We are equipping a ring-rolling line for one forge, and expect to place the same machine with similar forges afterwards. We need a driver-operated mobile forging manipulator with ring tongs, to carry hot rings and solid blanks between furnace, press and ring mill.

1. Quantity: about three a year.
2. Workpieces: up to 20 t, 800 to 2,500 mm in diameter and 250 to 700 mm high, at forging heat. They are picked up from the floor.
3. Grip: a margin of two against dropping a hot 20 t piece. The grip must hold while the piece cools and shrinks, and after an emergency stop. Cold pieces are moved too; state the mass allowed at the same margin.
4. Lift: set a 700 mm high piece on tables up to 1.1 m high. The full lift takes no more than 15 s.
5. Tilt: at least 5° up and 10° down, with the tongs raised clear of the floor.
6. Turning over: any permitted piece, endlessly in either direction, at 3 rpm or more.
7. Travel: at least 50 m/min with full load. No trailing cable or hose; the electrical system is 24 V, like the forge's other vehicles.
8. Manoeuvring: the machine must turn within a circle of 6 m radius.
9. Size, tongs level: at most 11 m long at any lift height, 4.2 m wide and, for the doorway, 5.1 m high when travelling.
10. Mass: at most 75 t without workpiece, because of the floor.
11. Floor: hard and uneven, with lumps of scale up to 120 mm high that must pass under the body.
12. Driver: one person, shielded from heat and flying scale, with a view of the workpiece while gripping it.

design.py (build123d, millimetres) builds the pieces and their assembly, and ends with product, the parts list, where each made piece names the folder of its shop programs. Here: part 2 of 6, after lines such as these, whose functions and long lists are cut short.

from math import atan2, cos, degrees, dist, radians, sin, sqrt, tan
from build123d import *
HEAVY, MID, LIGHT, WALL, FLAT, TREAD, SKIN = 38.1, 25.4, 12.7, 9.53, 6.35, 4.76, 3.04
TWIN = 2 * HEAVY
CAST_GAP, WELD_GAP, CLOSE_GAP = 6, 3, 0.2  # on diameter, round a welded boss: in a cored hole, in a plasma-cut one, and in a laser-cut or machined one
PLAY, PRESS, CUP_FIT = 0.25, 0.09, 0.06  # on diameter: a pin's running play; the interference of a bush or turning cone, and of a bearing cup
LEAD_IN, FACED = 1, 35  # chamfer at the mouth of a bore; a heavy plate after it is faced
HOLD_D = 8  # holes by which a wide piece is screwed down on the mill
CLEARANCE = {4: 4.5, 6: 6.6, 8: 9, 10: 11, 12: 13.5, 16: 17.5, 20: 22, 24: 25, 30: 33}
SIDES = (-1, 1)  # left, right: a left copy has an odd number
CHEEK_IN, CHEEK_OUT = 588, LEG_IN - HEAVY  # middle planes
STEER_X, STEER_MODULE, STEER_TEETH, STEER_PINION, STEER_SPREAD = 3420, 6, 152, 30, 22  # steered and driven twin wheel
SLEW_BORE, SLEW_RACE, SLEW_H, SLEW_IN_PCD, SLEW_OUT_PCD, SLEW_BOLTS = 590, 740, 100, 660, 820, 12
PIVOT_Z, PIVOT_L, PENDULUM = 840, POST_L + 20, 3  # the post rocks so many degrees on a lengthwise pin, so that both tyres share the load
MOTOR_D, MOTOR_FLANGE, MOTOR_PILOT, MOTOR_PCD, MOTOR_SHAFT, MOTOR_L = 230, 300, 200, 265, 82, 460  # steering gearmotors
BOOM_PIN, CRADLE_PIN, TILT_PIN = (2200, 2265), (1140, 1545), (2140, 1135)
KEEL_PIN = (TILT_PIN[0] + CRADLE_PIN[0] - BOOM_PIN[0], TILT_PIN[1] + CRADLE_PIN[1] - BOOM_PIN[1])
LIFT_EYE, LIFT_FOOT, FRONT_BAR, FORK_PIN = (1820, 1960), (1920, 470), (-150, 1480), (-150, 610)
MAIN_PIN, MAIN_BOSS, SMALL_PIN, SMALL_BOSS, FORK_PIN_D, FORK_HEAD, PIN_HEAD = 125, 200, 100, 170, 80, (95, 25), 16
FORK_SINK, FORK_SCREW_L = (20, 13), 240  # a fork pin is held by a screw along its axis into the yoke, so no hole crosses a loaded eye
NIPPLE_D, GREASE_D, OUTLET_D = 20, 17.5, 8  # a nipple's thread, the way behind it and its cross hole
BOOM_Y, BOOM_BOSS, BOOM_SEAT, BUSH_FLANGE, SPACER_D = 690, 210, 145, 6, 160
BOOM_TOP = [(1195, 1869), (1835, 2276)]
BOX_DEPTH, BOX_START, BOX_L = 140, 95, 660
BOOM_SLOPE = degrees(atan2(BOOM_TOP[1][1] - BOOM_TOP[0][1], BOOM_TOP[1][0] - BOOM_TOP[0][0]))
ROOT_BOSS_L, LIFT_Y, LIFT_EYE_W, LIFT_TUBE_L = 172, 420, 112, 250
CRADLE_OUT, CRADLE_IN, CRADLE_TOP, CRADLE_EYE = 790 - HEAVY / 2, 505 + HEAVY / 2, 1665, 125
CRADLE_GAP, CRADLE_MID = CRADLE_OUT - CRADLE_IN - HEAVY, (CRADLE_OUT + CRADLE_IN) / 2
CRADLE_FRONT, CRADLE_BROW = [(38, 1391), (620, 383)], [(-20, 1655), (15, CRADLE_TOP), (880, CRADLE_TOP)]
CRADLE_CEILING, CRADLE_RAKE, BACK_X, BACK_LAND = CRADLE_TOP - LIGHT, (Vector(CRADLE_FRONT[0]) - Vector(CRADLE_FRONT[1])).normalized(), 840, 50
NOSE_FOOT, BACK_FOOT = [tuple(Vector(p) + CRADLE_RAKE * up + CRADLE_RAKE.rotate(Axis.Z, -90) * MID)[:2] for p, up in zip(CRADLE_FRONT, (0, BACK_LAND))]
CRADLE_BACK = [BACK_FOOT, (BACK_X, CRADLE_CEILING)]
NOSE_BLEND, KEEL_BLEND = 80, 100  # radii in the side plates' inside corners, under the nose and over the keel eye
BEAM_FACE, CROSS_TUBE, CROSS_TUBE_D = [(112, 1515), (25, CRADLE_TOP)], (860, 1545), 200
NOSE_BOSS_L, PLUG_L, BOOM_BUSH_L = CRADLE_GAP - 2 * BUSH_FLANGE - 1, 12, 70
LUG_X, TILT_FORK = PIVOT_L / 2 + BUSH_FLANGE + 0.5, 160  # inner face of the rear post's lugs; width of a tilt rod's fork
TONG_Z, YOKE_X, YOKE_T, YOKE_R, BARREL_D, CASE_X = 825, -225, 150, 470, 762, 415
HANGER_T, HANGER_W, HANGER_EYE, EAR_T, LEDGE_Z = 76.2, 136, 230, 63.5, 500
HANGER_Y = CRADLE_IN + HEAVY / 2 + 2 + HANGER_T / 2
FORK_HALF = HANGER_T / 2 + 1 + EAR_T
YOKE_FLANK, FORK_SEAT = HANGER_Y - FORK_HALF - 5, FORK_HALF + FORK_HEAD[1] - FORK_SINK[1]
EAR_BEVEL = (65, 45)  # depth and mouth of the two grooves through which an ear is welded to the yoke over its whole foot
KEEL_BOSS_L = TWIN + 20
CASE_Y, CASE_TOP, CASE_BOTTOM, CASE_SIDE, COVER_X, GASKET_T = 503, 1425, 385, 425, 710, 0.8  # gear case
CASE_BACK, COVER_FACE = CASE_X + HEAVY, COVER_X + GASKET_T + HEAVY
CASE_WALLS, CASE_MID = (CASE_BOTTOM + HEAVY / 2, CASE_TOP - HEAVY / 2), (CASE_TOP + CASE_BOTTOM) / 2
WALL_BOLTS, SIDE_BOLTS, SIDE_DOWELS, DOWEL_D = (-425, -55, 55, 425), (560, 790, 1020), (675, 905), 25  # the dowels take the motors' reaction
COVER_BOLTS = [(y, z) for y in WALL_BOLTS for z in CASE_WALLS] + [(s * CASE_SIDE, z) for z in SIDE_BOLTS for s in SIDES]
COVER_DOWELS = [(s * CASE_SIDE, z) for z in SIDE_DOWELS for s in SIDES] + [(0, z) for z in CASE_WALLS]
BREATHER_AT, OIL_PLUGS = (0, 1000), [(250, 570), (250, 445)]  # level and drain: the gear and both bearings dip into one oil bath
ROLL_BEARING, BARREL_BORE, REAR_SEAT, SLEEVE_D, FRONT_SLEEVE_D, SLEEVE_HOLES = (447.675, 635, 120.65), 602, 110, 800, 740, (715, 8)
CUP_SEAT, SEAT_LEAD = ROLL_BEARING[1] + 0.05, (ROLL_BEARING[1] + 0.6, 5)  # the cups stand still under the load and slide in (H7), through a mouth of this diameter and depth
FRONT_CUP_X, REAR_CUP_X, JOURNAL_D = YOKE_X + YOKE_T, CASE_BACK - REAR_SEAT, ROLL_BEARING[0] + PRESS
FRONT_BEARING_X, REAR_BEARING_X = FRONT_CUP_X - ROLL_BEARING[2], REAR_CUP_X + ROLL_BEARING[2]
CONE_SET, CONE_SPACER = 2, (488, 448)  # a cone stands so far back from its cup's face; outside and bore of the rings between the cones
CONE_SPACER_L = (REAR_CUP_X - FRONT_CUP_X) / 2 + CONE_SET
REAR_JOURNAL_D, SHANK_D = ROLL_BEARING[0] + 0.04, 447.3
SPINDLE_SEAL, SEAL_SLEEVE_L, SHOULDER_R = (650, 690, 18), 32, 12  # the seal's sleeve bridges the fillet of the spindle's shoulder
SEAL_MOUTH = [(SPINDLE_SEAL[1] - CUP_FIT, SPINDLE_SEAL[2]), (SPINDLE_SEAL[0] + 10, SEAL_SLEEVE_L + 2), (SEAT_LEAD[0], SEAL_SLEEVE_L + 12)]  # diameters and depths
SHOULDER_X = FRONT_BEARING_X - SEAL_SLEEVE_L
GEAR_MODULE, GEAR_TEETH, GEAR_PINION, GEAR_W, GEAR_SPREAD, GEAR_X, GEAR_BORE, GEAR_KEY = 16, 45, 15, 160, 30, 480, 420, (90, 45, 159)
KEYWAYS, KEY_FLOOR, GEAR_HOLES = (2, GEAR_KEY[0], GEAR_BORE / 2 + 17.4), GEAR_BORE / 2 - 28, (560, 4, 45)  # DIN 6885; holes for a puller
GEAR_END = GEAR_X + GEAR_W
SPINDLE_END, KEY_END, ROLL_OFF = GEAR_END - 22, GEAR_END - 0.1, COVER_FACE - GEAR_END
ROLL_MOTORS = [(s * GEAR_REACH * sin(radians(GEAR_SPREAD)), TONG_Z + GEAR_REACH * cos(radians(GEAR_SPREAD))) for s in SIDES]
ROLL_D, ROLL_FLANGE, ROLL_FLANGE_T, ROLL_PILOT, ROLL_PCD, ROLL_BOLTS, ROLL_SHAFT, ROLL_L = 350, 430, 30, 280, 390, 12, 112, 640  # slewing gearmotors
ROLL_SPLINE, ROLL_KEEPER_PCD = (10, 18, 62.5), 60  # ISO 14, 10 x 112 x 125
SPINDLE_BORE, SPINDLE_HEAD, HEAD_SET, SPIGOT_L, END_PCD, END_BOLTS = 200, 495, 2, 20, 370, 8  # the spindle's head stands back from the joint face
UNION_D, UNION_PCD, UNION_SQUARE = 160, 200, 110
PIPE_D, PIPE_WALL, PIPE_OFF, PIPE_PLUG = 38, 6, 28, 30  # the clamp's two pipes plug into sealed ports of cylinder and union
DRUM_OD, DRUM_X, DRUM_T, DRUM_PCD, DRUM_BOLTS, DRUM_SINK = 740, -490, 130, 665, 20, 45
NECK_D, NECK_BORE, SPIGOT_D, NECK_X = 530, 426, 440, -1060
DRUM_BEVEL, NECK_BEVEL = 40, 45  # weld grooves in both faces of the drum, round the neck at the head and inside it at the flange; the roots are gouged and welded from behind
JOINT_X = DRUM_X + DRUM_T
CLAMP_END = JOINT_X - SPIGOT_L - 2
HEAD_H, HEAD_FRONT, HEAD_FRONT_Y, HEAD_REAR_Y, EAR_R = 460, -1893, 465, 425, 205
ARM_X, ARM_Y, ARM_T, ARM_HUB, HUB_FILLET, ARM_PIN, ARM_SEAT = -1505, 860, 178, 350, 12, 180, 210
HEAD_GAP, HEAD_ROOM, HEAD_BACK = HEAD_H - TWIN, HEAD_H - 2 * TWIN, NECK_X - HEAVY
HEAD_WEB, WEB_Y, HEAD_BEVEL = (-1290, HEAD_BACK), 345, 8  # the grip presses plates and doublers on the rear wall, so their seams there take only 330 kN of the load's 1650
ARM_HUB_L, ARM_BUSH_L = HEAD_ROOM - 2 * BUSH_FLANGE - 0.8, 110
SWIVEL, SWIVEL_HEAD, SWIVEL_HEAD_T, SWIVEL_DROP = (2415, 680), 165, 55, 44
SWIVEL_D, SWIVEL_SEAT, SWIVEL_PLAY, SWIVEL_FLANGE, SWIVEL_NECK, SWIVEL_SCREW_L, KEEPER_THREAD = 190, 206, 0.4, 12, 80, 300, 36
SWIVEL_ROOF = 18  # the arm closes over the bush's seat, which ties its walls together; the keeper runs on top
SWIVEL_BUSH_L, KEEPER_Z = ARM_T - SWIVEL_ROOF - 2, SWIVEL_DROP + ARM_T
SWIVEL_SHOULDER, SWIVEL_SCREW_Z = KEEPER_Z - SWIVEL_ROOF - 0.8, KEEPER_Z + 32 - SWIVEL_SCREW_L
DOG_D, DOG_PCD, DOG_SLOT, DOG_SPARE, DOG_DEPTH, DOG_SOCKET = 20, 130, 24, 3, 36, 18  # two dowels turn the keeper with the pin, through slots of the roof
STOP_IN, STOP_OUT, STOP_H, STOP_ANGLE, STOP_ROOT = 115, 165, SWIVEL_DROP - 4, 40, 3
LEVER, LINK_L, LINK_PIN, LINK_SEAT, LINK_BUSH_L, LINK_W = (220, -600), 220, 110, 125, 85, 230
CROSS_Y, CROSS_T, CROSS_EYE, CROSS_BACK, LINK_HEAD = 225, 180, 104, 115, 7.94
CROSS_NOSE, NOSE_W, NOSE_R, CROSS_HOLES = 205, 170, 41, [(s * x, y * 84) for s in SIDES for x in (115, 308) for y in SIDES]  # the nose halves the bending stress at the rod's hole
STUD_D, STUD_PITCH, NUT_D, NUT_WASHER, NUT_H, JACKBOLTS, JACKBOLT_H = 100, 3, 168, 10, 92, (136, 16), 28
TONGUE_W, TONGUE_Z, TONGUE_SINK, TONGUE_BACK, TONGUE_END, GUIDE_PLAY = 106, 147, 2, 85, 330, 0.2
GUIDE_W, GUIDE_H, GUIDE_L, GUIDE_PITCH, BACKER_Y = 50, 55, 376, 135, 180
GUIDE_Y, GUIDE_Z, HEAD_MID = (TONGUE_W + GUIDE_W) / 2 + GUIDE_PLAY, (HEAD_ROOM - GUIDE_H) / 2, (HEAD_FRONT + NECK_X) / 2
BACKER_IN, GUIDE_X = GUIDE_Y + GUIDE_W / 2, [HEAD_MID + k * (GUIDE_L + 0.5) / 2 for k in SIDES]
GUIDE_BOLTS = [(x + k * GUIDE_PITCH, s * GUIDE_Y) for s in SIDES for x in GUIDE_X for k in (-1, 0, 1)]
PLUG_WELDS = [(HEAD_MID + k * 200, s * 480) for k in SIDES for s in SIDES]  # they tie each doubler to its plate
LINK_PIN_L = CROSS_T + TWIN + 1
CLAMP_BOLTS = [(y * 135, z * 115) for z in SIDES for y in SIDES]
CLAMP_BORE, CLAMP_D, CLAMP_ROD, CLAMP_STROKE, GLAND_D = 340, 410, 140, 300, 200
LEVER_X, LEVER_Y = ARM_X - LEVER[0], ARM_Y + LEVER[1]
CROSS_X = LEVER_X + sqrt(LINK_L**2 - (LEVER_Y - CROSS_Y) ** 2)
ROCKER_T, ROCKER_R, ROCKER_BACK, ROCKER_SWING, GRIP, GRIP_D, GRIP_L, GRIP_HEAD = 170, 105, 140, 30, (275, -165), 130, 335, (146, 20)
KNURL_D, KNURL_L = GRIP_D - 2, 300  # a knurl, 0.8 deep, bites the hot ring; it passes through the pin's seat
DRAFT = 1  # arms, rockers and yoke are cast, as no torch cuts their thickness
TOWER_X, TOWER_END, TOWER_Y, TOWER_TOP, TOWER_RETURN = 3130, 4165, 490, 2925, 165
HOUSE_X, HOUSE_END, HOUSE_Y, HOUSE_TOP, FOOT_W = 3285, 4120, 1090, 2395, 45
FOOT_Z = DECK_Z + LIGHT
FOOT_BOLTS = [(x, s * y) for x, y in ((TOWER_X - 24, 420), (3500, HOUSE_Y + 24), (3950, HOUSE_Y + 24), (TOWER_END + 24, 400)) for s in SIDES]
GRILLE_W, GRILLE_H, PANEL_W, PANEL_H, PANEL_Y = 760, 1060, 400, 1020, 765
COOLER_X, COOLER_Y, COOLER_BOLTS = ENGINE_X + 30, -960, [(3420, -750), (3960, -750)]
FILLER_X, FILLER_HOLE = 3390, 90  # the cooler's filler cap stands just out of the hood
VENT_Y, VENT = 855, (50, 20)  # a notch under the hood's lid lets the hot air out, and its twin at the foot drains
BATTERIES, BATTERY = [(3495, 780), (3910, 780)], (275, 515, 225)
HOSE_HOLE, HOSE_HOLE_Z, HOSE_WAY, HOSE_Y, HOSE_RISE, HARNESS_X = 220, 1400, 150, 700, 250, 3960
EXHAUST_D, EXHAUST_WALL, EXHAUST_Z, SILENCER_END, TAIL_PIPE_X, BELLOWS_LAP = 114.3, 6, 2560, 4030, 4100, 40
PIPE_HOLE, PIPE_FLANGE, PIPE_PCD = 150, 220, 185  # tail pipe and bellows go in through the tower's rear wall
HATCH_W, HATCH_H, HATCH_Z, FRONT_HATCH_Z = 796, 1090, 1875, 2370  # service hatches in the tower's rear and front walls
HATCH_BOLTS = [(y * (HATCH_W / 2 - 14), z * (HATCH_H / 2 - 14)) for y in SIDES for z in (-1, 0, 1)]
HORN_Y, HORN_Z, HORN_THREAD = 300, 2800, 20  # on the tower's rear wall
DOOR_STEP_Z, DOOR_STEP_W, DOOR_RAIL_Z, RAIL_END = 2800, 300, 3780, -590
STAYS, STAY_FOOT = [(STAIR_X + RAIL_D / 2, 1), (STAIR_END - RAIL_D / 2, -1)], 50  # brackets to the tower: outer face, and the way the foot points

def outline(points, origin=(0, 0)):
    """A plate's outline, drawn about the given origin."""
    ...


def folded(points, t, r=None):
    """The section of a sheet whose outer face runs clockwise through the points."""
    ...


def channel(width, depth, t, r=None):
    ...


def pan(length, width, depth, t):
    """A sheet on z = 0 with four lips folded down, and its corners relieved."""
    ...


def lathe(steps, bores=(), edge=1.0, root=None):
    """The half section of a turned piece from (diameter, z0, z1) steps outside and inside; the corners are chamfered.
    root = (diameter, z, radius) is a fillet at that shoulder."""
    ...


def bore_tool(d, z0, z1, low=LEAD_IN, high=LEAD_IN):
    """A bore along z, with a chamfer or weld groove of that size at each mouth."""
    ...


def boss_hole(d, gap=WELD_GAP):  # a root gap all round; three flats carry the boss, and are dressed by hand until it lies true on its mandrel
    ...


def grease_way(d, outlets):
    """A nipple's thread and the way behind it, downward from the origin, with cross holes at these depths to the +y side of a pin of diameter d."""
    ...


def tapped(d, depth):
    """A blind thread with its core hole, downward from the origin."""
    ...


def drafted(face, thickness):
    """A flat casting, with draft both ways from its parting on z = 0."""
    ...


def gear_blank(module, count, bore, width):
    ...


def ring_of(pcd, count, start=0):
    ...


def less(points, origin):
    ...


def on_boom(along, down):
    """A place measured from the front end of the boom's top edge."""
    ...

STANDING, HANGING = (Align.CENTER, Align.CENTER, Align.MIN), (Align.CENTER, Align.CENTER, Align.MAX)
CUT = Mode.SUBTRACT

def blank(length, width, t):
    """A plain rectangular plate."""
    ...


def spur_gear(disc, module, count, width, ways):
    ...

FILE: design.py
def make_rotator_pinion():
    return spur_gear(gear_blank(GEAR_MODULE, GEAR_PINION, ROLL_SHAFT, GEAR_W), GEAR_MODULE, GEAR_PINION, GEAR_W, ROLL_SPLINE)


def make_pinion_keeper():
    with BuildPart() as keeper:
        revolve(lathe([(MOTOR_SHAFT + 38, 0, 10)]), Axis.Z)
        Cylinder(CLEARANCE[12] / 2, 20, mode=CUT)
    return keeper.part


def make_rotator_keeper():
    with BuildPart() as keeper:
        revolve(lathe([(ROLL_SHAFT + 38, 0, 10)]), Axis.Z)
        with Locations(ring_of(ROLL_KEEPER_PCD, 3)):
            Cylinder(CLEARANCE[12] / 2, 20, mode=CUT)
    return keeper.part


# ---------------------------------------------------------------- bosses, bushes and pins

def head_screws(pin, count=2):
    """Where the screws through a pin's head stand."""
    return ring_of(pin + 36, count)


def boss(d, bore, length):
    """A welded boss that takes a pin, with two threads in its upper face for the pin's head."""
    with BuildPart() as ring:
        revolve(lathe([(d, 0, length)], [(bore, 0, length)]), Axis.Z)
        with Locations([(x, y, length) for x, y in head_screws(bore)]):
            add(tapped(12, 22), mode=CUT)
    return ring.part


def make_cheek_boss():
    return boss(MAIN_BOSS, MAIN_PIN, TWIN)


def make_cradle_boss():
    return boss(MAIN_BOSS, MAIN_PIN, HEAVY)


def make_bar_boss():
    with BuildPart() as ring:
        revolve(lathe([(SMALL_BOSS, 0, HEAVY)], [(SMALL_PIN, 0, HEAVY)]), Axis.Z)
    return ring.part


def make_lift_boss():
    return boss(SMALL_BOSS, SMALL_PIN, TWIN)


def make_lift_tube():
    with BuildPart() as tube:
        revolve(lathe([(SMALL_BOSS, 0, LIFT_TUBE_L)], [(SMALL_PIN, 0, LIFT_TUBE_L / 2), (SMALL_PIN + 1, LIFT_TUBE_L / 2, LIFT_TUBE_L)]), Axis.Z)
    return tube.part


def make_keel_boss():
    return boss(MAIN_BOSS, MAIN_PIN, KEEL_BOSS_L)


def bushed(d, length, seat, depth, middle):
    """A boss with a bush seat at each end; grease comes into the room between the bushes, and so to both."""
    end = length / 2
    with BuildPart() as ring:
        revolve(lathe([(d, -end, end)], [(seat, -end, depth - end), (middle, depth - end, end - depth), (seat, end - depth, end)]), Axis.Z)
    return ring.part


def make_boom_root_boss():
    return bushed(BOOM_BOSS, ROOT_BOSS_L, BOOM_SEAT, BOOM_BUSH_L + 2, MAIN_PIN + 5)


def make_boom_nose_boss():
    return bushed(BOOM_BOSS, NOSE_BOSS_L, BOOM_SEAT, BOOM_BUSH_L + 2, MAIN_PIN + 5)


def make_post_tube():
    return bushed(MAIN_BOSS, PIVOT_L, BOOM_SEAT, BOOM_BUSH_L + 2, MAIN_PIN + 5)


def flanged_bush(bore, seat, length):
    with BuildPart() as bush:
        revolve(lathe([(seat + 30, -BUSH_FLANGE, 0), (seat + PRESS, 0, length)], [(bore, -BUSH_FLANGE, length)]), Axis.Z)
    return bush.part


def make_boom_bush():
    return flanged_bush(MAIN_PIN, BOOM_SEAT, BOOM_BUSH_L)


def make_arm_bush():  # case hardened; arm and link bushes only turn with the tongs empty, and at rest they bear 100 and 70 MPa
    return flanged_bush(ARM_PIN, ARM_SEAT, ARM_BUSH_L)


def make_link_bush():
    with BuildPart() as bush:
        revolve(lathe([(LINK_SEAT + PRESS, 0, LINK_BUSH_L)], [(LINK_PIN, 0, LINK_BUSH_L)]), Axis.Z)
    return bush.part


def make_boom_spacer():
    length = CHEEK_OUT - CHEEK_IN - TWIN - ROOT_BOSS_L - 2 * BUSH_FLANGE - 1
    with BuildPart() as spacer:
        revolve(lathe([(SPACER_D, 0, length)], [(MAIN_PIN + 0.5, 0, length)]), Axis.Z)
    return spacer.part


def headed_pin(d, length, outlets, head=PIN_HEAD, screws=2, from_tip=False):
    """Head below z = 0, on the hidden side; the plain end lies flush outside. Grease comes out at these heights, from a nipple in the head or in the tip."""
    with BuildPart() as pin:
        revolve(lathe([(d + 70, -head, 0), (d - PLAY, 0, length)], edge=2), Axis.Z)
        with Locations(head_screws(d, screws)):
            Cylinder(CLEARANCE[12] / 2, head, align=HANGING, mode=CUT)
        with Locations(Location((0, 0, length)) if from_tip else Location((0, 0, -head), (180, 0, 0))):
            add(grease_way(d, [length - z if from_tip else head + z for z in outlets]), mode=CUT)
    return pin.part


def make_cheek_pin():
    return headed_pin(MAIN_PIN, CHEEK_OUT - CHEEK_IN + TWIN, [TWIN + BUSH_FLANGE + ROOT_BOSS_L / 2])


def make_cradle_pin():
    return headed_pin(MAIN_PIN, CRADLE_OUT - CRADLE_IN + HEAVY, [HEAVY + CRADLE_GAP / 2])


def make_lift_pin():
    return headed_pin(SMALL_PIN, TWIN + LIFT_EYE_W + 4 + LIFT_TUBE_L, [TWIN + 2 + LIFT_EYE_W / 2])


def make_arm_pin():
    return headed_pin(ARM_PIN, HEAD_H, [TWIN + BUSH_FLANGE + ARM_BUSH_L + 5])


def make_post_pin():
    return headed_pin(MAIN_PIN, 2 * (LUG_X + TWIN), [TWIN + BUSH_FLANGE + BOOM_BUSH_L + 15])


KEEL_FACE, KEEL_PIN_END = CASE_Y - KEEL_BOSS_L, CRADLE_OUT + TILT_FORK / 2 + 5


def make_keel_pin():  # through keel, cradle and a tilt rod's fork, whose two eyes it greases
    return headed_pin(MAIN_PIN, KEEL_PIN_END - KEEL_FACE, [CRADLE_OUT - KEEL_FACE + k * (TILT_FORK + HEAVY) / 4 for k in SIDES], from_tip=True)


def plain_pin(d, length):
    with BuildPart() as pin:
        revolve(lathe([(d, -length / 2, length / 2)], edge=2), Axis.Z)
    return pin.part


def fork_pin_blank():
    with BuildPart() as pin:
        revolve(lathe([(FORK_PIN_D - PLAY, -FORK_HALF, FORK_HALF), (FORK_HEAD[0], FORK_HALF, FORK_HALF + FORK_HEAD[1])], edge=2), Axis.Z)
    return pin.part


def make_fork_pin():
    with BuildPart() as pin:
        add(fork_pin_blank())
        with Locations((0, 0, FORK_HALF + FORK_HEAD[1])):
            CounterBoreHole(CLEARANCE[12] / 2, FORK_SINK[0] / 2, FORK_SINK[1])
    return pin.part


def make_link_pin():
    with BuildPart() as pin:
        add(headed_pin(LINK_PIN, LINK_PIN_L, [LINK_PIN_L / 2], LINK_HEAD, 1))
        with Locations((0, 0, LINK_PIN_L)):
            add(tapped(12, 26), mode=CUT)
    return pin.part


def make_link_cap():  # keeps the upper link on its pins when the head is turned over
    with BuildPart() as cap:
        with BuildSketch():
            Circle(LINK_PIN / 2 + 20)
            Circle(CLEARANCE[12] / 2, mode=CUT)
        extrude(amount=LINK_HEAD)
    return cap.part


FRONT_BAR_HALF = CRADLE_OUT - PLUG_L + HEAVY / 2
FRONT_BAR_LINE = [((SMALL_PIN - PLAY) / 2 - lead, s * (FRONT_BAR_HALF - back)) for s, lead, back in ((-1, 0.35, 0), (-1, 0, 5), (1, 0, 5), (1, 0.35, 0))]  # with a ground lead-in


def make_front_bar():
    with BuildPart() as bar:
        revolve(Plane.XZ * outline([(0, -FRONT_BAR_HALF), *FRONT_BAR_LINE, (0, FRONT_BAR_HALF)]), Axis.Z)
    return bar.part


def make_bar_plug():
    return plain_pin(SMALL_PIN + PRESS, PLUG_L)


# ---------------------------------------------------------------- boom

BOOM_HEEL = [(2260, 2405), (2365, 2325), (2345, 2135), (2095, 2020)]


def make_boom_side():
    x, z = CRADLE_PIN
    with BuildPart() as plate:
        with BuildSketch():
            add(outline([*BOOM_TOP, (1985, 2395), *BOOM_HEEL, (1690, 1723), (x + 130, z - 115, 150), (x - 80, z - 225, 135), (x - 205, z - 50, 135)], BOOM_PIN))
            with Locations(less([BOOM_PIN, CRADLE_PIN], BOOM_PIN)):
                add(boss_hole(BOOM_BOSS), mode=CUT)
            with Locations(less([LIFT_EYE], BOOM_PIN)):
                add(boss_hole(SMALL_BOSS), mode=CUT)
        extrude(amount=HEAVY / 2, both=True)
    return plate.part


def make_boom_doubler():
    with BuildPart() as plate:
        with BuildSketch():
            add(outline([(1770, 2200), (2030, 2385), (2255, 2395), (2357, 2320), (2338, 2140), (2095, 2045)], BOOM_PIN))
            add(boss_hole(BOOM_BOSS), mode=CUT)
        extrude(amount=HEAVY / 2, both=True)
    return plate.part


def make_boom_top():
    return blank(BOX_L, 2 * (BOOM_Y - HEAVY), MID)


def make_boom_bottom():
    with BuildPart() as plate:
        with BuildSketch():
            Rectangle(BOX_L - 2 * MID, 2 * (BOOM_Y - HEAVY))
        extrude(amount=MID / 2, both=True)
        with Locations((0, -35), (0, 35)):  # angle sensor
            Cylinder(4, MID, mode=CUT)
        with Locations((200, 0)):  # vent
            Cylinder(5, MID, mode=CUT)
    return plate.part


def make_boom_wall():
    return blank(BOX_DEPTH - MID, 2 * (BOOM_Y - HEAVY), MID)


def make_boom_lug():
    along = (LIFT_EYE[0] - BOOM_TOP[0][0]) * cos(radians(BOOM_SLOPE)) + (LIFT_EYE[1] - BOOM_TOP[0][1]) * sin(radians(BOOM_SLOPE))
    with BuildPart() as plate:
        with BuildSketch():
            add(outline([on_boom(BOX_START, BOX_DEPTH), on_boom(BOX_START + BOX_L, BOX_DEPTH), (*on_boom(along + 130, 390), 110), (*on_boom(along - 55, 390), 110)], LIFT_EYE))
            add(boss_hole(SMALL_BOSS), mode=CUT)
        extrude(amount=HEAVY / 2, both=True)
    return plate.part


# ---------------------------------------------------------------- cradle

def make_cradle_side():
    (gx, gz), (dx, dz) = FRONT_BAR, KEEL_PIN
    with BuildPart() as plate:
        with BuildSketch():
            add(outline([(*CRADLE_FRONT[0], NOSE_BLEND), (gx + 25, gz - 122), (gx - 66, gz + 106), CRADLE_BROW[1], (1010, CRADLE_TOP, 100), (1110, 1700, 100), (1300, 1660, 130), (1295, 1445, 130),
                         (1140, 1300, 100), (dx + 40, dz + 100), (dx, dz - 135), (700, dz - 135), CRADLE_FRONT[1]], CRADLE_PIN))
            with Locations(less([FRONT_BAR], CRADLE_PIN)):
                Circle(CRADLE_EYE)
                add(boss_hole(SMALL_BOSS), mode=CUT)
            with Locations(less([KEEL_PIN], CRADLE_PIN)):
                Circle(CRADLE_EYE + 15)
            fillet(vertices().sort_by_distance(Vector(KEEL_PIN) - Vector(CRADLE_PIN) + Vector(0, CRADLE_EYE))[0], KEEL_BLEND)
            with Locations(less([CRADLE_PIN, KEEL_PIN], CRADLE_PIN)):
                add(boss_hole(MAIN_BOSS), mode=CUT)
        extrude(amount=HEAVY / 2, both=True)
    return plate.part


def make_cradle_front():
    return blank(dist(*CRADLE_FRONT), CRADLE_GAP, MID)


def make_cradle_nose():
    return blank(CRADLE_GAP, CRADLE_CEILING - NOSE_FOOT[1], MID)


def make_cradle_back():
    length = dist(*CRADLE_BACK)
    with BuildPart() as plate:
        add(blank(length, CRADLE_GAP, MID))
        with Locations((MID - length / 2, 0)):  # vent and drain
            Cylinder(5, MID, mode=CUT)
    return plate.part


def make_cradle_roof():
    with BuildPart() as strip:
        extrude(folded(less([(-75, 1635), *CRADLE_BROW[1:]], CRADLE_BROW[1]), LIGHT), CRADLE_GAP / 2, both=True)
    return strip.part


def make_beam_face():
    return blank(dist(*BEAM_FACE), 2 * CRADLE_IN - HEAVY, LIGHT)


def make_beam_top():
    with BuildPart() as plate:
        with BuildSketch():
            Rectangle(260, 2 * CRADLE_IN - HEAVY)
        extrude(amount=MID / 2, both=True)
        with Locations((60, -35), (60, 35)):  # angle sensor
            Cylinder(4, MID, mode=CUT)
    return plate.part


def make_cross_tube():
    with BuildPart() as tube:
        with BuildSketch():
            Circle(CROSS_TUBE_D / 2)
            Circle(CROSS_TUBE_D / 2 - LIGHT, mode=CUT)
        extrude(amount=CRADLE_IN - HEAVY / 2, both=True)
        with Locations(Location((0, -CROSS_TUBE_D / 2, 0), (90, 0, 0))):  # vent
            Hole(4, 30)
    return tube.part


def make_hanger():
    drop = FRONT_BAR[1] - FORK_PIN[1]
    with BuildPart() as link:
        with BuildSketch():
            Circle(HANGER_EYE / 2)
            Rectangle(HANGER_EYE, HANGER_EYE - 8, mode=Mode.INTERSECT)  # flats for the vise
            with Locations((drop / 2, 0)):
                Rectangle(drop, HANGER_W)
            with Locations((drop, 0)):
                Circle(HANGER_W / 2 + 17)
            fillet([v for v in vertices() if abs(abs(v.Y) - HANGER_W / 2) < 0.01], 60)
        extrude(amount=HANGER_T / 2, both=True)
        add([bore_tool(d, -HANGER_T / 2, HANGER_T / 2).moved(Pos(x, 0)) for x, d in ((0, SMALL_PIN), (drop, FORK_PIN_D))], mode=CUT)
        with Locations(Location((-HANGER_EYE / 2, 0, 0), (0, -90, 0))):  # its set screw goes in once the tongs' weight has seated the eye on the bar
            Hole(10, HANGER_EYE / 2)
    return link.part


# ---------------------------------------------------------------- carriage and rotator

def yoke_outline():
    outer, inner = HANGER_Y + FORK_HALF, YOKE_FLANK
    wing = [(330, 395, 150), (460, 370, 150), (outer, 370, 8), (outer, LEDGE_Z, 8), (inner, LEDGE_Z, 4), (inner, 700, 100), (YOKE_R, 740, 100), (YOKE_R, TONG_Z + YOKE_R, YOKE_R - 1)]
    return outline(wing + [(-y, z, r) for y, z, r in wing[::-1]], (0, TONG_Z))


def make_yoke():
    with BuildPart() as yoke:
        add(drafted(yoke_outline(), YOKE_T))
        extrude(boss_hole(FRONT_SLEEVE_D, CAST_GAP), YOKE_T / 2, both=True, mode=CUT)
        with Locations([Location((s * YOKE_FLANK, FORK_PIN[1] - TONG_Z, 0), (0, 90 * s, 0)) for s in SIDES]):  # drilled through the ears, after welding
            add(tapped(12, 26), mode=CUT)
    return yoke.part


def make_fork_ear():
    rise = FORK_PIN[1] - LEDGE_Z
    with BuildPart() as ear:
        with BuildSketch():
            Circle(YOKE_T / 2)
            flank = [(0, YOKE_T / 2), (rise - EAR_BEVEL[1], YOKE_T / 2), (rise, YOKE_T / 2 - EAR_BEVEL[0])]
            add(outline(flank + [(x, -y) for x, y in flank[::-1]]))
        extrude(amount=EAR_T / 2, both=True)
        add(bore_tool(FORK_PIN_D, -EAR_T / 2, EAR_T / 2), mode=CUT)
    return ear.part


def make_barrel():  # 30 inch tube; its ends are the shoulders of both bearing cups
    with BuildPart() as tube:
        with BuildSketch():
            Circle(BARREL_D / 2)
            Circle(BARREL_BORE / 2, mode=CUT)
        extrude(amount=REAR_CUP_X - FRONT_CUP_X)
    return tube.part


def cup_seat(d, length, mouth):  # both seats are ground in line after the carriage is welded and stress relieved; the small holes are welded shut
    with BuildPart() as ring:
        Cylinder(d / 2, length, align=STANDING)
        add([rod(CUP_SEAT, 0, length)] + [rod(bore, length - depth, length) for bore, depth in mouth], mode=CUT)
        with Locations(ring_of(*SLEEVE_HOLES)):
            Cylinder(HOLD_D / 2, length, align=STANDING, mode=CUT)
    return ring.part


def make_front_sleeve():
    return cup_seat(FRONT_SLEEVE_D, YOKE_T, SEAL_MOUTH)


def make_bearing_sleeve():
    return cup_seat(SLEEVE_D, REAR_SEAT, [SEAT_LEAD])


SEAL_SLEEVE_BORE, SEAL_SLEEVE_HOLES = JOURNAL_D + 0.1, ring_of(560, 6)  # the holes are plugged afterwards


def make_seal_sleeve():  # backs the front cone, and carries the seal's track
    bore, r, end = SEAL_SLEEVE_BORE / 2, SPINDLE_SEAL[0] / 2, SEAL_SLEEVE_L
    with BuildPart() as sleeve:
        revolve(Plane.XZ * outline([(bore + SHOULDER_R, 0), (r, 0), (r, end - 3), (r - 3, end), (bore, end), (bore, SHOULDER_R)]), Axis.Z)
        with Locations(SEAL_SLEEVE_HOLES):
            Cylinder(HOLD_D / 2, end, align=STANDING, mode=CUT)
    return sleeve.part


def make_case_front():
    with BuildPart() as plate:
        with BuildSketch():
            add(outline([(-CASE_Y, 330), (CASE_Y, 330), (CASE_Y, CASE_TOP + 30, 120), (-CASE_Y, CASE_TOP + 30, 120)], (0, TONG_Z)))
            add(boss_hole(SLEEVE_D), mode=CUT)
        extrude(amount=HEAVY / 2, both=True)
    return plate.part


def make_keel():  # the carriage's arm to the cradle's lower corner
    x, z = KEEL_PIN
    with BuildPart() as plate:
        with BuildSketch():
            add(outline([(CASE_BACK, 330), (x + 140, z - 145, 135), (x + 140, z + 130, 135), (COVER_FACE + 20, CASE_TOP), (CASE_BACK, CASE_TOP)], KEEL_PIN))
            add(boss_hole(MAIN_BOSS), mode=CUT)
        extrude(amount=HEAVY / 2, both=True)
    return plate.part


CASE_DEPTH = COVER_X - CASE_BACK


def case_plate(length, bolts, dowels=()):
    """A wall of the gear case. Its edge is faced, drilled and reamed after welding, from the bearing seats."""
    with BuildPart() as plate:
        add(blank(CASE_DEPTH, length, HEAVY))
        with Locations([Location((CASE_DEPTH / 2, y, 0), (0, 90, 0)) for y in bolts]):
            add(tapped(20, 40), mode=CUT)
        for y in dowels:
            with Locations(Location((CASE_DEPTH / 2, y, 0), (0, 90, 0))):
                Hole(DOWEL_D / 2, 40)
    return plate.part


def make_case_wall():
    return case_plate(2 * (CASE_Y - HEAVY), WALL_BOLTS, [0])


def make_case_side():
    return case_plate(CASE_TOP - CASE_BOTTOM - TWIN, [z - CASE_MID for z in SIDE_BOLTS], [z - CASE_MID for z in SIDE_DOWELS])


def make_case_gasket():  # oil-proof gasket paper
    with BuildPart() as gasket:
        with BuildSketch():
            with Locations((0, CASE_MID - TONG_Z)):
                RectangleRounded(2 * CASE_SIDE + HEAVY, CASE_TOP - CASE_BOTTOM, 5)
                RectangleRounded(2 * CASE_SIDE - HEAVY, CASE_TOP - CASE_BOTTOM - TWIN, 5, mode=CUT)
            for d, places in ((CLEARANCE[20], COVER_BOLTS), (DOWEL_D, COVER_DOWELS)):
                with Locations(less(places, (0, TONG_Z))):
                    Circle(d / 2, mode=CUT)
        extrude(amount=GASKET_T)
    return gasket.part


COVER_SEATS = [((0, 0), UNION_D + 0.1)] + [(p, ROLL_PILOT + 0.1) for p in less(ROLL_MOTORS, (0, TONG_Z))]


def make_case_cover():
    low, high = CASE_BOTTOM - 15, CASE_TOP + 35
    with BuildPart() as plate:
        extrude(outline([(s * (CASE_Y - HEAVY - 3), z) for s, z in ((-1, low), (1, low), (1, high), (-1, high))], (0, TONG_Z)), HEAVY / 2, both=True)
        add([bore_tool(d, -HEAVY / 2, HEAVY / 2, low=0).moved(Pos(at)) for at, d in COVER_SEATS], mode=CUT)
        with Locations(less(COVER_BOLTS, (0, TONG_Z))):
            Cylinder(CLEARANCE[20] / 2, HEAVY, mode=CUT)
        with Locations([(y + u, z + v) for (y, z), d in COVER_SEATS[1:] for u, v in ring_of(ROLL_PCD, ROLL_BOLTS, 15)] + less([BREATHER_AT, *OIL_PLUGS], (0, TONG_Z))):
            Cylinder(10, HEAVY, mode=CUT)
        with Locations(less(COVER_DOWELS, (0, TONG_Z))):
            Cylinder(DOWEL_D / 2, HEAVY, mode=CUT)
        with Locations(ring_of(UNION_PCD, 4, 45)):
            Cylinder(6, HEAVY, mode=CUT)
    return plate.part


def key_seat():
    """It runs out at the spindle's end."""
    with BuildSketch() as seat:
        with Locations((0, KEY_END - JOINT_X - GEAR_KEY[2] / 2 + 10)):
            RectangleRounded(GEAR_KEY[0], GEAR_KEY[2] + 44, 12)
    return seat.face()


END_HOLES = ring_of(END_PCD, END_BOLTS, 180 / END_BOLTS)
SPINDLE_STATIONS = [x - JOINT_X for x in (JOINT_X - SPIGOT_L, JOINT_X + HEAD_SET, SHOULDER_X, FRONT_CUP_X, REAR_CUP_X, REAR_BEARING_X - 2, SPINDLE_END)]

SPINDLE_STEPS = list(zip((SPIGOT_D - PLAY, SPINDLE_HEAD, JOURNAL_D, SHANK_D, REAR_JOURNAL_D, GEAR_BORE - 0.04), SPINDLE_STATIONS, SPINDLE_STATIONS[1:]))


def make_spindle():  # z = 0 is the joint face. The rated load bends it with 102 MPa, and with 215 in the shoulder's fillet
    end = SPINDLE_END - JOINT_X
    with BuildPart() as spindle:
        revolve(lathe(SPINDLE_STEPS, [(SPINDLE_BORE, -SPIGOT_L, end)], root=(JOURNAL_D, SHOULDER_X - JOINT_X, SHOULDER_R)), Axis.Z)
        with Locations([(x, y, end) for x, y in END_HOLES]):
            add(tapped(20, 36), mode=CUT)
        for s in SIDES:
            extrude(Plane.YZ.offset(s * KEY_FLOOR) * key_seat(), 40, dir=(s, 0, 0), mode=CUT)
    return spindle.part


def make_cone_spacer():  # the pair is faced to the length that gives the bearings their play; one ring would be too long to bore
    with BuildPart() as ring:
        revolve(lathe([(CONE_SPACER[0], 0, CONE_SPACER_L)], [(CONE_SPACER[1], 0, CONE_SPACER_L)]), Axis.Z)
    return ring.part


def make_gear_spacer():
    length = GEAR_X - REAR_BEARING_X
    with BuildPart() as ring:
        revolve(lathe([(ROLL_BEARING[0] + 40, 0, length)], [(GEAR_BORE + 0.3, 0, length)]), Axis.Z)
    return ring.part


def make_rotator_gear():
    with BuildPart() as disc:
        Cylinder(GEAR_MODULE * (GEAR_TEETH + 2) / 2, GEAR_W, align=STANDING)
        add(bore_tool(GEAR_BORE, 0, GEAR_W), mode=CUT)
        with Locations(ring_of(*GEAR_HOLES)):
            Cylinder(CLEARANCE[20] / 2, GEAR_W, align=STANDING, mode=CUT)
    return spur_gear(disc.part, GEAR_MODULE, GEAR_TEETH, GEAR_W, KEYWAYS)


def make_spindle_cap():  # clamps gear and cones, and turns the rotary union; its screws stand close to the gear's bore, so it stays flat
    with BuildPart() as cap:
        with BuildSketch():
            Circle(GEAR_BORE / 2 + 35)
            RectangleRounded(UNION_SQUARE + 2, UNION_SQUARE + 2, 20, mode=CUT)
            with Locations(END_HOLES):
                Circle(CLEARANCE[20] / 2, mode=CUT)
        extrude(amount=HEAVY)
    return cap.part


def make_drum():  # too large for the lathe, so it is a ring welded to the spindle's head; the two are stress relieved, and only then faced, tapped and ground
    with BuildPart() as ring:
        Cylinder(DRUM_OD / 2, DRUM_T, align=STANDING)
        add(bore_tool(SPINDLE_HEAD + CLOSE_GAP, 0, DRUM_T, DRUM_BEVEL, DRUM_BEVEL), mode=CUT)
        with Locations((0, 0, DRUM_T)):
            with Locations(ring_of(DRUM_PCD, DRUM_BOLTS)):
                Hole(15, 65)
                Hole(14, DRUM_T)
    return ring.part


def make_clamp_pipe():  # precision steel tube, with a lead-in for the ports' seals
    length = GEAR_END + 2 - CLAMP_END + 2 * (PIPE_PLUG - 0.5)
    with BuildPart() as pipe:
        with BuildSketch():
            Circle(PIPE_D / 2)
            Circle(PIPE_D / 2 - PIPE_WALL, mode=CUT)
        extrude(amount=length)
        chamfer(pipe.edges().filter_by(GeomType.CIRCLE).group_by(SortBy.RADIUS)[-1], 0.5)
    return pipe.part


def make_neck_flange():
    with BuildPart() as ring:
        Cylinder(DRUM_OD / 2, DRUM_T, align=STANDING)
        add(bore_tool(NECK_BORE, 0, DRUM_T, low=0, high=NECK_BEVEL), mode=CUT)
        add(bore_tool(SPIGOT_D, 0, SPIGOT_L + 1, high=0), mode=CUT)
        with Locations([(x, y, DRUM_T) for x, y in ring_of(DRUM_PCD, DRUM_BOLTS)]):
            CounterBoreHole(CLEARANCE[30] / 2, 24, DRUM_SINK)
    return ring.part


# ---------------------------------------------------------------- head and tongs

def make_neck():  # both ends are welded through the whole wall, which bears 74 MPa, and ground smooth; the clamp cylinder hangs in it with 8 mm of air all round
    with BuildPart() as tube:
        with BuildSketch():
            Circle(NECK_D / 2)
            Circle(NECK_BORE / 2, mode=CUT)
        extrude(amount=DRUM_X - NECK_X)
        chamfer(tube.edges().group_by(Axis.Z)[0].sort_by(SortBy.RADIUS)[-1], NECK_BEVEL)  # the weld fills it
    return tube.part


EYES = [(0, s * ARM_Y) for s in SIDES]


def head_outline(ear_r, front, rear_y):
    """A plate of the head with its two ears, about the middle between the arm pins."""
    tip = Vector(ear_r, 0).rotate(Axis.Z, 25)
    half = [(HEAD_BACK - ARM_X, rear_y), (tip.X, ARM_Y + tip.Y), (-tip.X, ARM_Y + tip.Y), (front - ARM_X, HEAD_FRONT_Y)]
    with BuildSketch() as plate:
        with Locations(EYES):
            Circle(ear_r)
        add(outline(half + [(x, -y) for x, y in half[::-1]]))
    return plate.sketch


def link_access(below):
    """The link pins go in and are greased from below; the screws of their caps go in from above."""
    holes = [(x, y, LINK_PIN / 2 + 38) for x, y in ((LEVER_X, LEVER_Y), (CROSS_X, CROSS_Y))] if below else [(CROSS_X, CROSS_Y, CLEARANCE[30] / 2)]
    return [Pos(x - ARM_X, s * y) * Circle(r, mode=Mode.PRIVATE) for x, y, r in holes for s in SIDES]


def head_ply(shape, below, way, holes):
    """A plate or doubler, with a weld groove along the rear edge of its upper (way = 1) or lower face. Eyes and the rails' screw holes are cut after welding."""
    rear = HEAD_BACK - ARM_X
    with BuildPart() as plate:
        extrude(shape, HEAVY / 2, both=True)
        groove = outline([(rear + 1, way * HEAVY / 2), (rear - HEAD_BEVEL, way * HEAVY / 2), (rear + 1, way * (HEAVY / 2 - HEAD_BEVEL - 1))])
        extrude(Plane.XZ * groove, ARM_Y, both=True, mode=CUT)
        with Locations(EYES):
            add(bore_tool(ARM_PIN, -HEAVY / 2, HEAVY / 2, high=0), mode=CUT)
        with BuildSketch():
            add(link_access(below))
            with Locations(less(holes[1], (ARM_X, 0))):
                Circle(holes[0] / 2)
        extrude(amount=HEAVY / 2, both=True, mode=CUT)
    return plate.part


def head_doubler(below):
    return head_ply(head_outline(ARM_HUB / 2, HEAD_FRONT + HEAVY, WEB_Y + HEAVY), below, 1 if below else -1, (CLEARANCE[20], GUIDE_BOLTS + PLUG_WELDS))


def make_rail_backer():  # its edge takes the rails' side load; it is welded in last, against a gauge on a mandrel through the finished bore of the rear wall
    with BuildPart() as plate:
        with BuildSketch():
            with Locations((HEAD_MID - ARM_X, (BACKER_IN + BACKER_Y) / 2)):
                Rectangle(2 * GUIDE_L - 64, BACKER_Y - BACKER_IN)
            add(link_access(True), mode=CUT)
        extrude(amount=FLAT / 2, both=True)
    return plate.part


def make_top_doubler():
    return head_doubler(False)


def make_bottom_doubler():
    return head_doubler(True)


def make_head_web():
    return blank(HEAD_WEB[1] - HEAD_WEB[0], HEAD_ROOM, HEAVY)


def make_guide_rail():  # a gib: its back is milled to the gap measured between backer and tongue, less the play, with the crosshead on its rod
    with BuildPart() as rail:
        Box(GUIDE_L, GUIDE_W, GUIDE_H)
        with GridLocations(GUIDE_PITCH, 0, 3, 1):
            Cylinder(10, GUIDE_H, mode=CUT)
    return rail.part


def head_plate(below):  # the heads of the rails' screws lie sunk in its holes
    return head_ply(head_outline(EAR_R, HEAD_FRONT, HEAD_REAR_Y), below, -1 if below else 1, (CLEARANCE[30], GUIDE_BOLTS))


def make_head_top():
    return head_plate(False)


def make_head_bottom():
    with BuildPart() as plate:
        add(head_plate(True))
        with Locations([Location((x + u, y + v, -HEAVY / 2), (180, 0, 0)) for x, y in EYES for u, v in head_screws(ARM_PIN)]):
            add(tapped(12, 22), mode=CUT)
    return plate.part


def make_head_front():
    return blank(2 * HEAD_FRONT_Y, HEAD_GAP, HEAVY)


def make_head_rear():  # it backs the neck's whole end; the cylinder's seat is bored after welding
    with BuildPart() as plate:
        with BuildSketch():
            Rectangle(2 * HEAD_REAR_Y, HEAD_H)
            Circle(NECK_D / 2)
        extrude(amount=HEAVY / 2, both=True)
        add(bore_tool(GLAND_D + 0.1, -HEAVY / 2, HEAVY / 2, low=0), mode=CUT)
        with Locations(CLAMP_BOLTS):
            Cylinder(CLEARANCE[20] / 2, HEAVY, mode=CUT)
    return plate.part


ARM_OUTLINE = [(-110, 215, 12), (2505, 945, 40), (2800, 925, 12), (2797, 875, 12), (2745, 890, 25), (2660, 860, 20), (2565, 470, 150), (2190, 600, 250), (390, -60, 90),
               (329, -330, 200), (329, -709, 108), (111, -709, 108), (111, -470, 150), (-220, -110, 200), (-220, 60, 150)]
ARM_SEATS = [((0, 0), ARM_SEAT, ARM_HUB_L / 2), (LEVER, LINK_SEAT, ARM_T / 2)]  # place, diameter and half length
ARM_GATE, CHIP_ROOM = (-219.5, -10), (SWIVEL_SEAT + 4, 8)  # the flat where the gate is ground off; a relief under the swivel's roof


def stop_lug():  # it stands on z = 0, inward (-y) of the swivel's axis; its flanks are radial midway between rocker and arm, so they meet flat
    reach = 2 * STOP_OUT
    with BuildPart() as lug:
        with BuildSketch():
            Circle(STOP_OUT)
            Circle(STOP_IN, mode=CUT)
            add(outline([(0, 0)] + [(s * reach * tan(radians(STOP_ANGLE / 2)), -reach) for s in SIDES]), mode=Mode.INTERSECT)
            offset(amount=SWIVEL_DROP / 2 * tan(radians(DRAFT)), kind=Kind.INTERSECTION)
        extrude(amount=STOP_H, taper=DRAFT)
        Cylinder(reach, STOP_ROOT, align=HANGING)
        fillet(faces().filter_by(Axis.Z).sort_by(Axis.Z)[1].inner_wires()[0].edges(), STOP_ROOT)
        split(bisect_by=Plane.XY)
    return lug.part


def arm_casting(stock=0):
    """Blade, hub and stop lugs in one; "stock" stands on the hub's ends."""
    end, slope = ARM_HUB_L / 2 + stock, tan(radians(DRAFT))
    foot = (ARM_HUB / 2 - ARM_T / 2 * slope, ARM_T / 2, HUB_FILLET)
    half = [(0, end), (ARM_HUB / 2 - end * slope, end), foot, (ARM_HUB / 2 + 2 * HUB_FILLET, ARM_T / 2)]
    with BuildPart() as arm:
        add(drafted(outline(ARM_OUTLINE), ARM_T))
        revolve(Plane.XZ * outline(half + [(r, -z, *rest) for r, z, *rest in half[::-1]]), Axis.Z)
        with Locations([Location((*SWIVEL, -ARM_T / 2), (0, 180, s * (STOP_ANGLE + ROCKER_SWING))) for s in SIDES]):
            add(stop_lug())
    return arm.part


def dog_slots():
    """Each runs some degrees past the rocker's swing, so the lugs meet first."""
    swing = ROCKER_SWING + DOG_SPARE
    with BuildSketch() as slots:
        for towards in (0, 180):
            SlotArc(Edge.make_circle(DOG_PCD / 2, Plane((*SWIVEL, 0)), towards - swing, towards + swing), DOG_SLOT)
    return slots.sketch


def arm_bores(stock=0):
    """The holes of hub, lever and swivel; "stock" stays in their seats."""
    face, roof, lead = ARM_T / 2, ARM_T / 2 - SWIVEL_ROOF, LEAD_IN + stock
    relief = rod(CHIP_ROOM[0], roof - CHIP_ROOM[1], roof)
    swivel = bore_tool(SWIVEL_SEAT - 2 * stock, -face, roof, lead, 0) + relief.fillet(3.5, relief.edges().filter_by(GeomType.CIRCLE)) + rod(SWIVEL_NECK + 6, 0, face + stock)
    return [Pos(place) * bore_tool(d - 2 * stock, -half, half, lead, lead) for place, d, half in ARM_SEATS] + [Pos(SWIVEL) * swivel]


def make_left_arm():  # hardened and tempered to 28 HRC; the grip puts 290 MPa on its inside corner, and the ring's weight 100 more
    with BuildPart() as arm:
        add(arm_casting())
        add(arm_bores(), mode=CUT)
        extrude(dog_slots(), ARM_T / 2, dir=(0, 0, 1), mode=CUT)
        split(bisect_by=Plane.YZ.offset(ARM_GATE[0]))
    return arm.part


def make_right_arm():  # from the same pattern
    with BuildPart() as arm:
        add(mirror(make_left_arm(), Plane.XY, mode=Mode.PRIVATE))
    return arm.part


def make_swivel_bush():  # case hardened, in high-temperature paste
    with BuildPart() as bush:
        revolve(lathe([(SWIVEL_SEAT + PRESS, 0, SWIVEL_BUSH_L)], [(SWIVEL_D, 0, SWIVEL_BUSH_L)], edge=0.6), Axis.Z)
    return bush.part


DOGS, DOG_HOLE = ring_of(DOG_PCD, 2), DOG_DEPTH + 2


def swivel_pin_blank():
    with BuildPart() as pin:
        revolve(lathe([(SWIVEL_SEAT, -ROCKER_T, SWIVEL_FLANGE - ROCKER_T), (SWIVEL_D + PRESS, SWIVEL_FLANGE - ROCKER_T, 0), (SWIVEL_D - SWIVEL_PLAY, 0, SWIVEL_SHOULDER),
                       (SWIVEL_NECK, SWIVEL_SHOULDER, KEEPER_Z)]), Axis.Z)
    return pin.part


def make_swivel_pin():  # z = 0 is the rocker's top; the rocker rests on its flange. Its nipple stands free underneath, clear of the ring, and a dowel shuts the way's upper end
    with BuildPart() as pin:
        add(swivel_pin_blank())
        add([rod(48, -ROCKER_T, SWIVEL_SCREW_Z), rod(CLEARANCE[30], SWIVEL_SCREW_Z, KEEPER_Z)], mode=CUT)
        with Locations(DOGS):
            add(rod(DOG_D, SWIVEL_SHOULDER - DOG_HOLE, SWIVEL_SHOULDER), mode=CUT)
            with Locations((0, 0, SWIVEL_SHOULDER - DOG_HOLE)):  # the drill's point
                Cone(0, DOG_D / 2 - 0.25, 5.86, align=HANGING, mode=CUT)
        with Locations(DOGS[0]):  # on the neutral axis
            add([rod(NIPPLE_D, -ROCKER_T, 16 - ROCKER_T), rod(GREASE_D, -ROCKER_T, SWIVEL_SHOULDER)], mode=CUT)
        with Locations(Location((*DOGS[0], SWIVEL_DROP + SWIVEL_BUSH_L / 2), ALONG_X)):
            Cylinder(OUTLET_D / 2, SWIVEL_D / 2, align=STANDING, mode=CUT)
    return pin.part


def make_swivel_keeper():  # the pin's head, screwed to it from below; rocker and ring hang on it
    with BuildPart() as keeper:
        revolve(lathe([(SWIVEL_HEAD, 0, SWIVEL_HEAD_T)]), Axis.Z)
        with Locations(Rotation(180, 0, 0)):
            add(tapped(30, KEEPER_THREAD), mode=CUT)
        with Locations(DOGS):
            Cylinder(DOG_D / 2 + 0.25, DOG_SOCKET, align=STANDING, mode=CUT)
    return keeper.part


ROCKER_HALF = [(45, ROCKER_BACK, 60), (GRIP[0] + 150, GRIP[1] + 35, ROCKER_R), (GRIP[0] + 25, GRIP[1] - 145, ROCKER_R)]
ROCKER_OUTLINE = ROCKER_HALF + [(0, -130, 260)] + [(-x, y, r) for x, y, r in ROCKER_HALF[::-1]]
ROCKER_HOLES = [((0, 0), SWIVEL_D)] + [((s * GRIP[0], GRIP[1]), GRIP_D) for s in SIDES]
ROCKER_SINK, SINK_ROOT = SWIVEL_SEAT + 10, 3  # cored, for the swivel pin's flange


def rocker_casting():
    with BuildPart() as rocker:
        add(drafted(outline(ROCKER_OUTLINE), ROCKER_T))
        with Locations((0, 0, ROCKER_T / 2)):
            add(stop_lug())
    return rocker.part


def rocker_bores(stock=0, skim=0):
    """The holes of the three pins; "stock" stays in their seats, and "skim" under the swivel pin's flange."""
    face, lead = ROCKER_T / 2, LEAD_IN + stock
    sink = rod(ROCKER_SINK, -face, SWIVEL_FLANGE - skim - face)
    return [Pos(place) * bore_tool(d - 2 * stock, -face, face, lead, lead) for place, d in ROCKER_HOLES] + [sink.fillet(SINK_ROOT, sink.edges().sort_by(Axis.Z)[-1:])]


def make_rocker():  # hardened and tempered to 28 HRC; its three pins are pressed in
    with BuildPart() as rocker:
        add(rocker_casting())
        add(rocker_bores(), mode=CUT)
    return rocker.part


def make_grip_pin():
    with BuildPart() as pin:
        revolve(lathe([(GRIP_HEAD[0], -GRIP_HEAD[1], 0), (GRIP_D + PRESS, 0, ROCKER_T), (KNURL_D, ROCKER_T, ROCKER_T + GRIP_L)], edge=2), Axis.Z)
    return pin.part


def make_crosshead():  # y points forward; the rod's tensioner sits between the ends of the tongues
    half = [(CROSS_Y + CROSS_EYE, -CROSS_BACK), (CROSS_Y + CROSS_EYE, CROSS_EYE), (NOSE_W / 2, CROSS_EYE, NOSE_R), (NOSE_W / 2, CROSS_NOSE)]
    seat = CROSS_T / 2 - LINK_BUSH_L
    with BuildPart() as head:
        extrude(outline(half + [(-x, *rest) for x, *rest in half[::-1]]), CROSS_T / 2, both=True)
        with Locations([(0, 0, s * CROSS_T / 2) for s in SIDES]):  # seats of the tongues
            Box(TONGUE_W + 0.1, 2 * TONGUE_END, 2 * TONGUE_SINK, mode=CUT)
        with Locations(CROSS_HOLES):
            Cylinder(HOLD_D / 2, CROSS_T, mode=CUT)
        with GridLocations(2 * CROSS_Y, 0, 2, 1):
            add([bore_tool(LINK_SEAT, seat, CROSS_T / 2, low=0), bore_tool(LINK_SEAT, -CROSS_T / 2, -seat, high=0)], mode=CUT)
            Cylinder(LINK_PIN / 2 + 2, CROSS_T, mode=CUT)
        Cylinder(STUD_D / 2 + 0.5, 2 * CROSS_NOSE, rotation=(90, 0, 0), mode=CUT)
    return head.part


def make_guide_tongue():  # welded all round
    with BuildPart() as bar:
        Box(TONGUE_BACK + TONGUE_END, TONGUE_W, TONGUE_Z - CROSS_T / 2 + TONGUE_SINK)
    return bar.part


def make_clamp_link():
    with BuildPart() as link:
        with BuildSketch():
            SlotCenterToCenter(LINK_L, LINK_W)
        extrude(amount=HEAVY / 2, both=True)
        with GridLocations(LINK_L, 0, 2, 1):
            add(bore_tool(LINK_PIN, -HEAVY / 2, HEAVY / 2, high=0), mode=CUT)
        with GridLocations(LINK_L - 2 * head_screws(LINK_PIN)[0][0], 0, 2, 1):  # for the pins' heads
            Cylinder(6, HEAVY, mode=CUT)
    return link.part


# ---------------------------------------------------------------- tower and engine hood

def make_tower_foot():
    def cross_shape(grow):
        half = [(TOWER_X - grow, TOWER_Y + grow), (HOUSE_X - grow, TOWER_Y + grow), (HOUSE_X - grow, HOUSE_Y + grow), (HOUSE_END + grow, HOUSE_Y + grow),
                (HOUSE_END + grow, TOWER_Y + grow), (TOWER_END + grow, TOWER_Y + grow)]
        return outline(half + [(x, -y) for x, y in half[::-1]], (TOWER_X, 0))
    with BuildPart() as plate:
        with BuildSketch():
            add(cross_shape(FOOT_W))
            add(cross_shape(-22), mode=CUT)
            with Locations(less(FOOT_BOLTS, (TOWER_X, 0))):
                Circle(CLEARANCE[16] / 2, mode=CUT)
            with Locations([(STEER_X - TOWER_X + x, y) for x, y in ring_of(SLEW_IN_PCD, SLEW_BOLTS, 15)[5:7]]):  # clears two screw heads
                Circle(22, mode=CUT)
        extrude(amount=LIGHT / 2, both=True)
    return plate.part


def on_wall(y, z):
    return Location((y, 0, z - FOOT_Z), (-90, 0, 0))


def tower_end(hole, hole_z, hatch_z):
    with BuildPart() as wall:
        extrude(channel(2 * TOWER_Y, TOWER_RETURN, WALL), TOWER_TOP - FOOT_Z, dir=(0, 0, 1))
        with BuildSketch(Plane.XZ):
            with Locations((0, hatch_z - FOOT_Z)):
                RectangleRounded(HATCH_W - 60, HATCH_H - 60, 40)
            with Locations((0, hole_z - FOOT_Z)):
                Circle(hole / 2)
        extrude(amount=WALL, mode=CUT)
        with Locations([on_wall(y, hatch_z + z) for y, z in HATCH_BOLTS]):
            Hole(4, WALL)
    return wall.part


def make_tower_front():
    with BuildPart() as wall:
        add(tower_end(HOSE_HOLE, HOSE_HOLE_Z, FRONT_HATCH_Z))
        with Locations(Location((-TOWER_Y, TOWER_X - STAYS[0][0] - STAY_FOOT, DOOR_STEP_Z - FOOT_Z), (0, -90, 0))):  # for the stairs' front bracket
            Hole(4, WALL)
    return wall.part


def make_tower_rear():
    with BuildPart() as wall:
        add(tower_end(PIPE_HOLE, EXHAUST_Z, HATCH_Z))
        with Locations([on_wall(y, EXHAUST_Z + z) for y, z in ring_of(PIPE_PCD, 4, 45)]):
            Hole(4, WALL)
        with Locations(on_wall(-HORN_Y, HORN_Z)):
            Hole(HORN_THREAD / 2, WALL)
    return wall.part


def make_tower_hatch():
    with BuildPart() as plate:
        with BuildSketch():
            RectangleRounded(HATCH_W, HATCH_H, 20)
            with Locations(HATCH_BOLTS):
                Circle(CLEARANCE[8] / 2, mode=CUT)
        extrude(amount=FLAT)
    return plate.part


def make_pipe_flange():
    with BuildPart() as plate:
        with BuildSketch():
            Circle(PIPE_FLANGE / 2)
            Circle((EXHAUST_D + CLOSE_GAP) / 2, mode=CUT)
            with Locations(ring_of(PIPE_PCD, 4, 45)):
                Circle(CLEARANCE[8] / 2, mode=CUT)
        extrude(amount=FLAT)
    return plate.part


def make_tail_pipe():
    with BuildPart() as pipe:
        with BuildSketch():
            Circle(EXHAUST_D / 2)
            Circle(EXHAUST_D / 2 - EXHAUST_WALL, mode=CUT)
        extrude(amount=160)
    return pipe.part


TOWER_SIDE = ((TOWER_X + TOWER_END) / 2, (TOWER_TOP + HOUSE_TOP - 60) / 2)


def make_tower_side():
    with BuildPart() as plate:
        add(blank(TOWER_END - TOWER_X - 2 * TOWER_RETURN, TOWER_TOP - HOUSE_TOP + 60, WALL))
        with Locations(less([(STAYS[1][0] - STAY_FOOT, DOOR_STEP_Z)], TOWER_SIDE)):  # for the stairs' rear bracket
            Cylinder(4, WALL, mode=CUT)
    return plate.part


GRILLE_BOLTS = [(x * (GRILLE_W / 2 - 12), z * (GRILLE_H / 2 - 12)) for x in SIDES for z in SIDES]
PANEL_BOLTS = [(y * (PANEL_W / 2 - 12), z * (PANEL_H / 2 - 12)) for y in SIDES for z in SIDES]
HOUSE_H, HOUSE_MID = HOUSE_TOP - TREAD - FOOT_Z, (HOUSE_TOP - TREAD + FOOT_Z) / 2


def make_hood_wall():  # the right one is the same piece, upside down
    width = HOUSE_END - HOUSE_X
    with BuildPart() as wall:
        extrude(channel(width, HOUSE_Y - TOWER_Y, FLAT), HOUSE_H / 2, both=True)
        with BuildSketch(Plane.XZ):
            RectangleRounded(GRILLE_W - 50, GRILLE_H - 50, 15)
            with Locations(GRILLE_BOLTS):
                Circle(3)
        extrude(amount=FLAT, mode=CUT)
        with BuildSketch(Plane.YZ.offset(-width / 2)):
            with Locations((PANEL_Y - HOUSE_Y, 0)):
                RectangleRounded(PANEL_W - 50, PANEL_H - 50, 15)
                with Locations(PANEL_BOLTS):
                    Circle(3)
            with Locations([(VENT_Y - HOUSE_Y, s * HOUSE_H / 2) for s in SIDES]):
                RectangleRounded(VENT[0], 2 * VENT[1], 8)
        extrude(amount=FLAT, mode=CUT)
        with BuildSketch(Plane.YZ.offset(width / 2)):  # way for the tank hoses
            with Locations([(HOSE_Y - HOUSE_Y, s * HOSE_RISE) for s in SIDES]):
                Circle(HOSE_WAY / 2)
        extrude(amount=-FLAT, mode=CUT)
    return wall.part


def make_hood_lid():
    return blank(HOUSE_END - HOUSE_X, HOUSE_Y - TOWER_Y, TREAD)


def make_cooler_lid():
    with BuildPart() as lid:
        add(make_hood_lid())
        with Locations((FILLER_X - (HOUSE_X + HOUSE_END) / 2, COOLER_Y + (HOUSE_Y + TOWER_Y) / 2)):
            Cylinder(FILLER_HOLE / 2, TREAD, mode=CUT)
    return lid.part


def make_hood_panel():
    with BuildPart() as plate:
        with BuildSketch():
            RectangleRounded(PANEL_W, PANEL_H, 8)
            with Locations(PANEL_BOLTS):
                Circle(CLEARANCE[6] / 2, mode=CUT)
        extrude(amount=SKIN / 2, both=True)
    return plate.part


def make_grille():
    with BuildPart() as plate:
        with BuildSketch():
            RectangleRounded(GRILLE_W, GRILLE_H, 8)
            with Locations(GRILLE_BOLTS):
                Circle(CLEARANCE[6] / 2, mode=CUT)
        extrude(amount=SKIN / 2, both=True)
        with GridLocations(174, 41, 4, 24):
            Box(164, 33, 2 * SKIN, mode=CUT)
    return plate.part


def make_battery_tray():
    with BuildPart() as tray:
        add(pan(BATTERY[0] + 7, BATTERY[1] + 7, 40, SKIN))
    return tray.part


def make_battery_clamp():
    with BuildPart() as plate:
        with BuildSketch():
            RectangleRounded(BATTERY[0] + 70, 50, 8)
            with GridLocations(BATTERY[0] + 32, 0, 2, 1):
                Circle(CLEARANCE[12] / 2, mode=CUT)
        extrude(amount=FLAT / 2, both=True)
    return plate.part
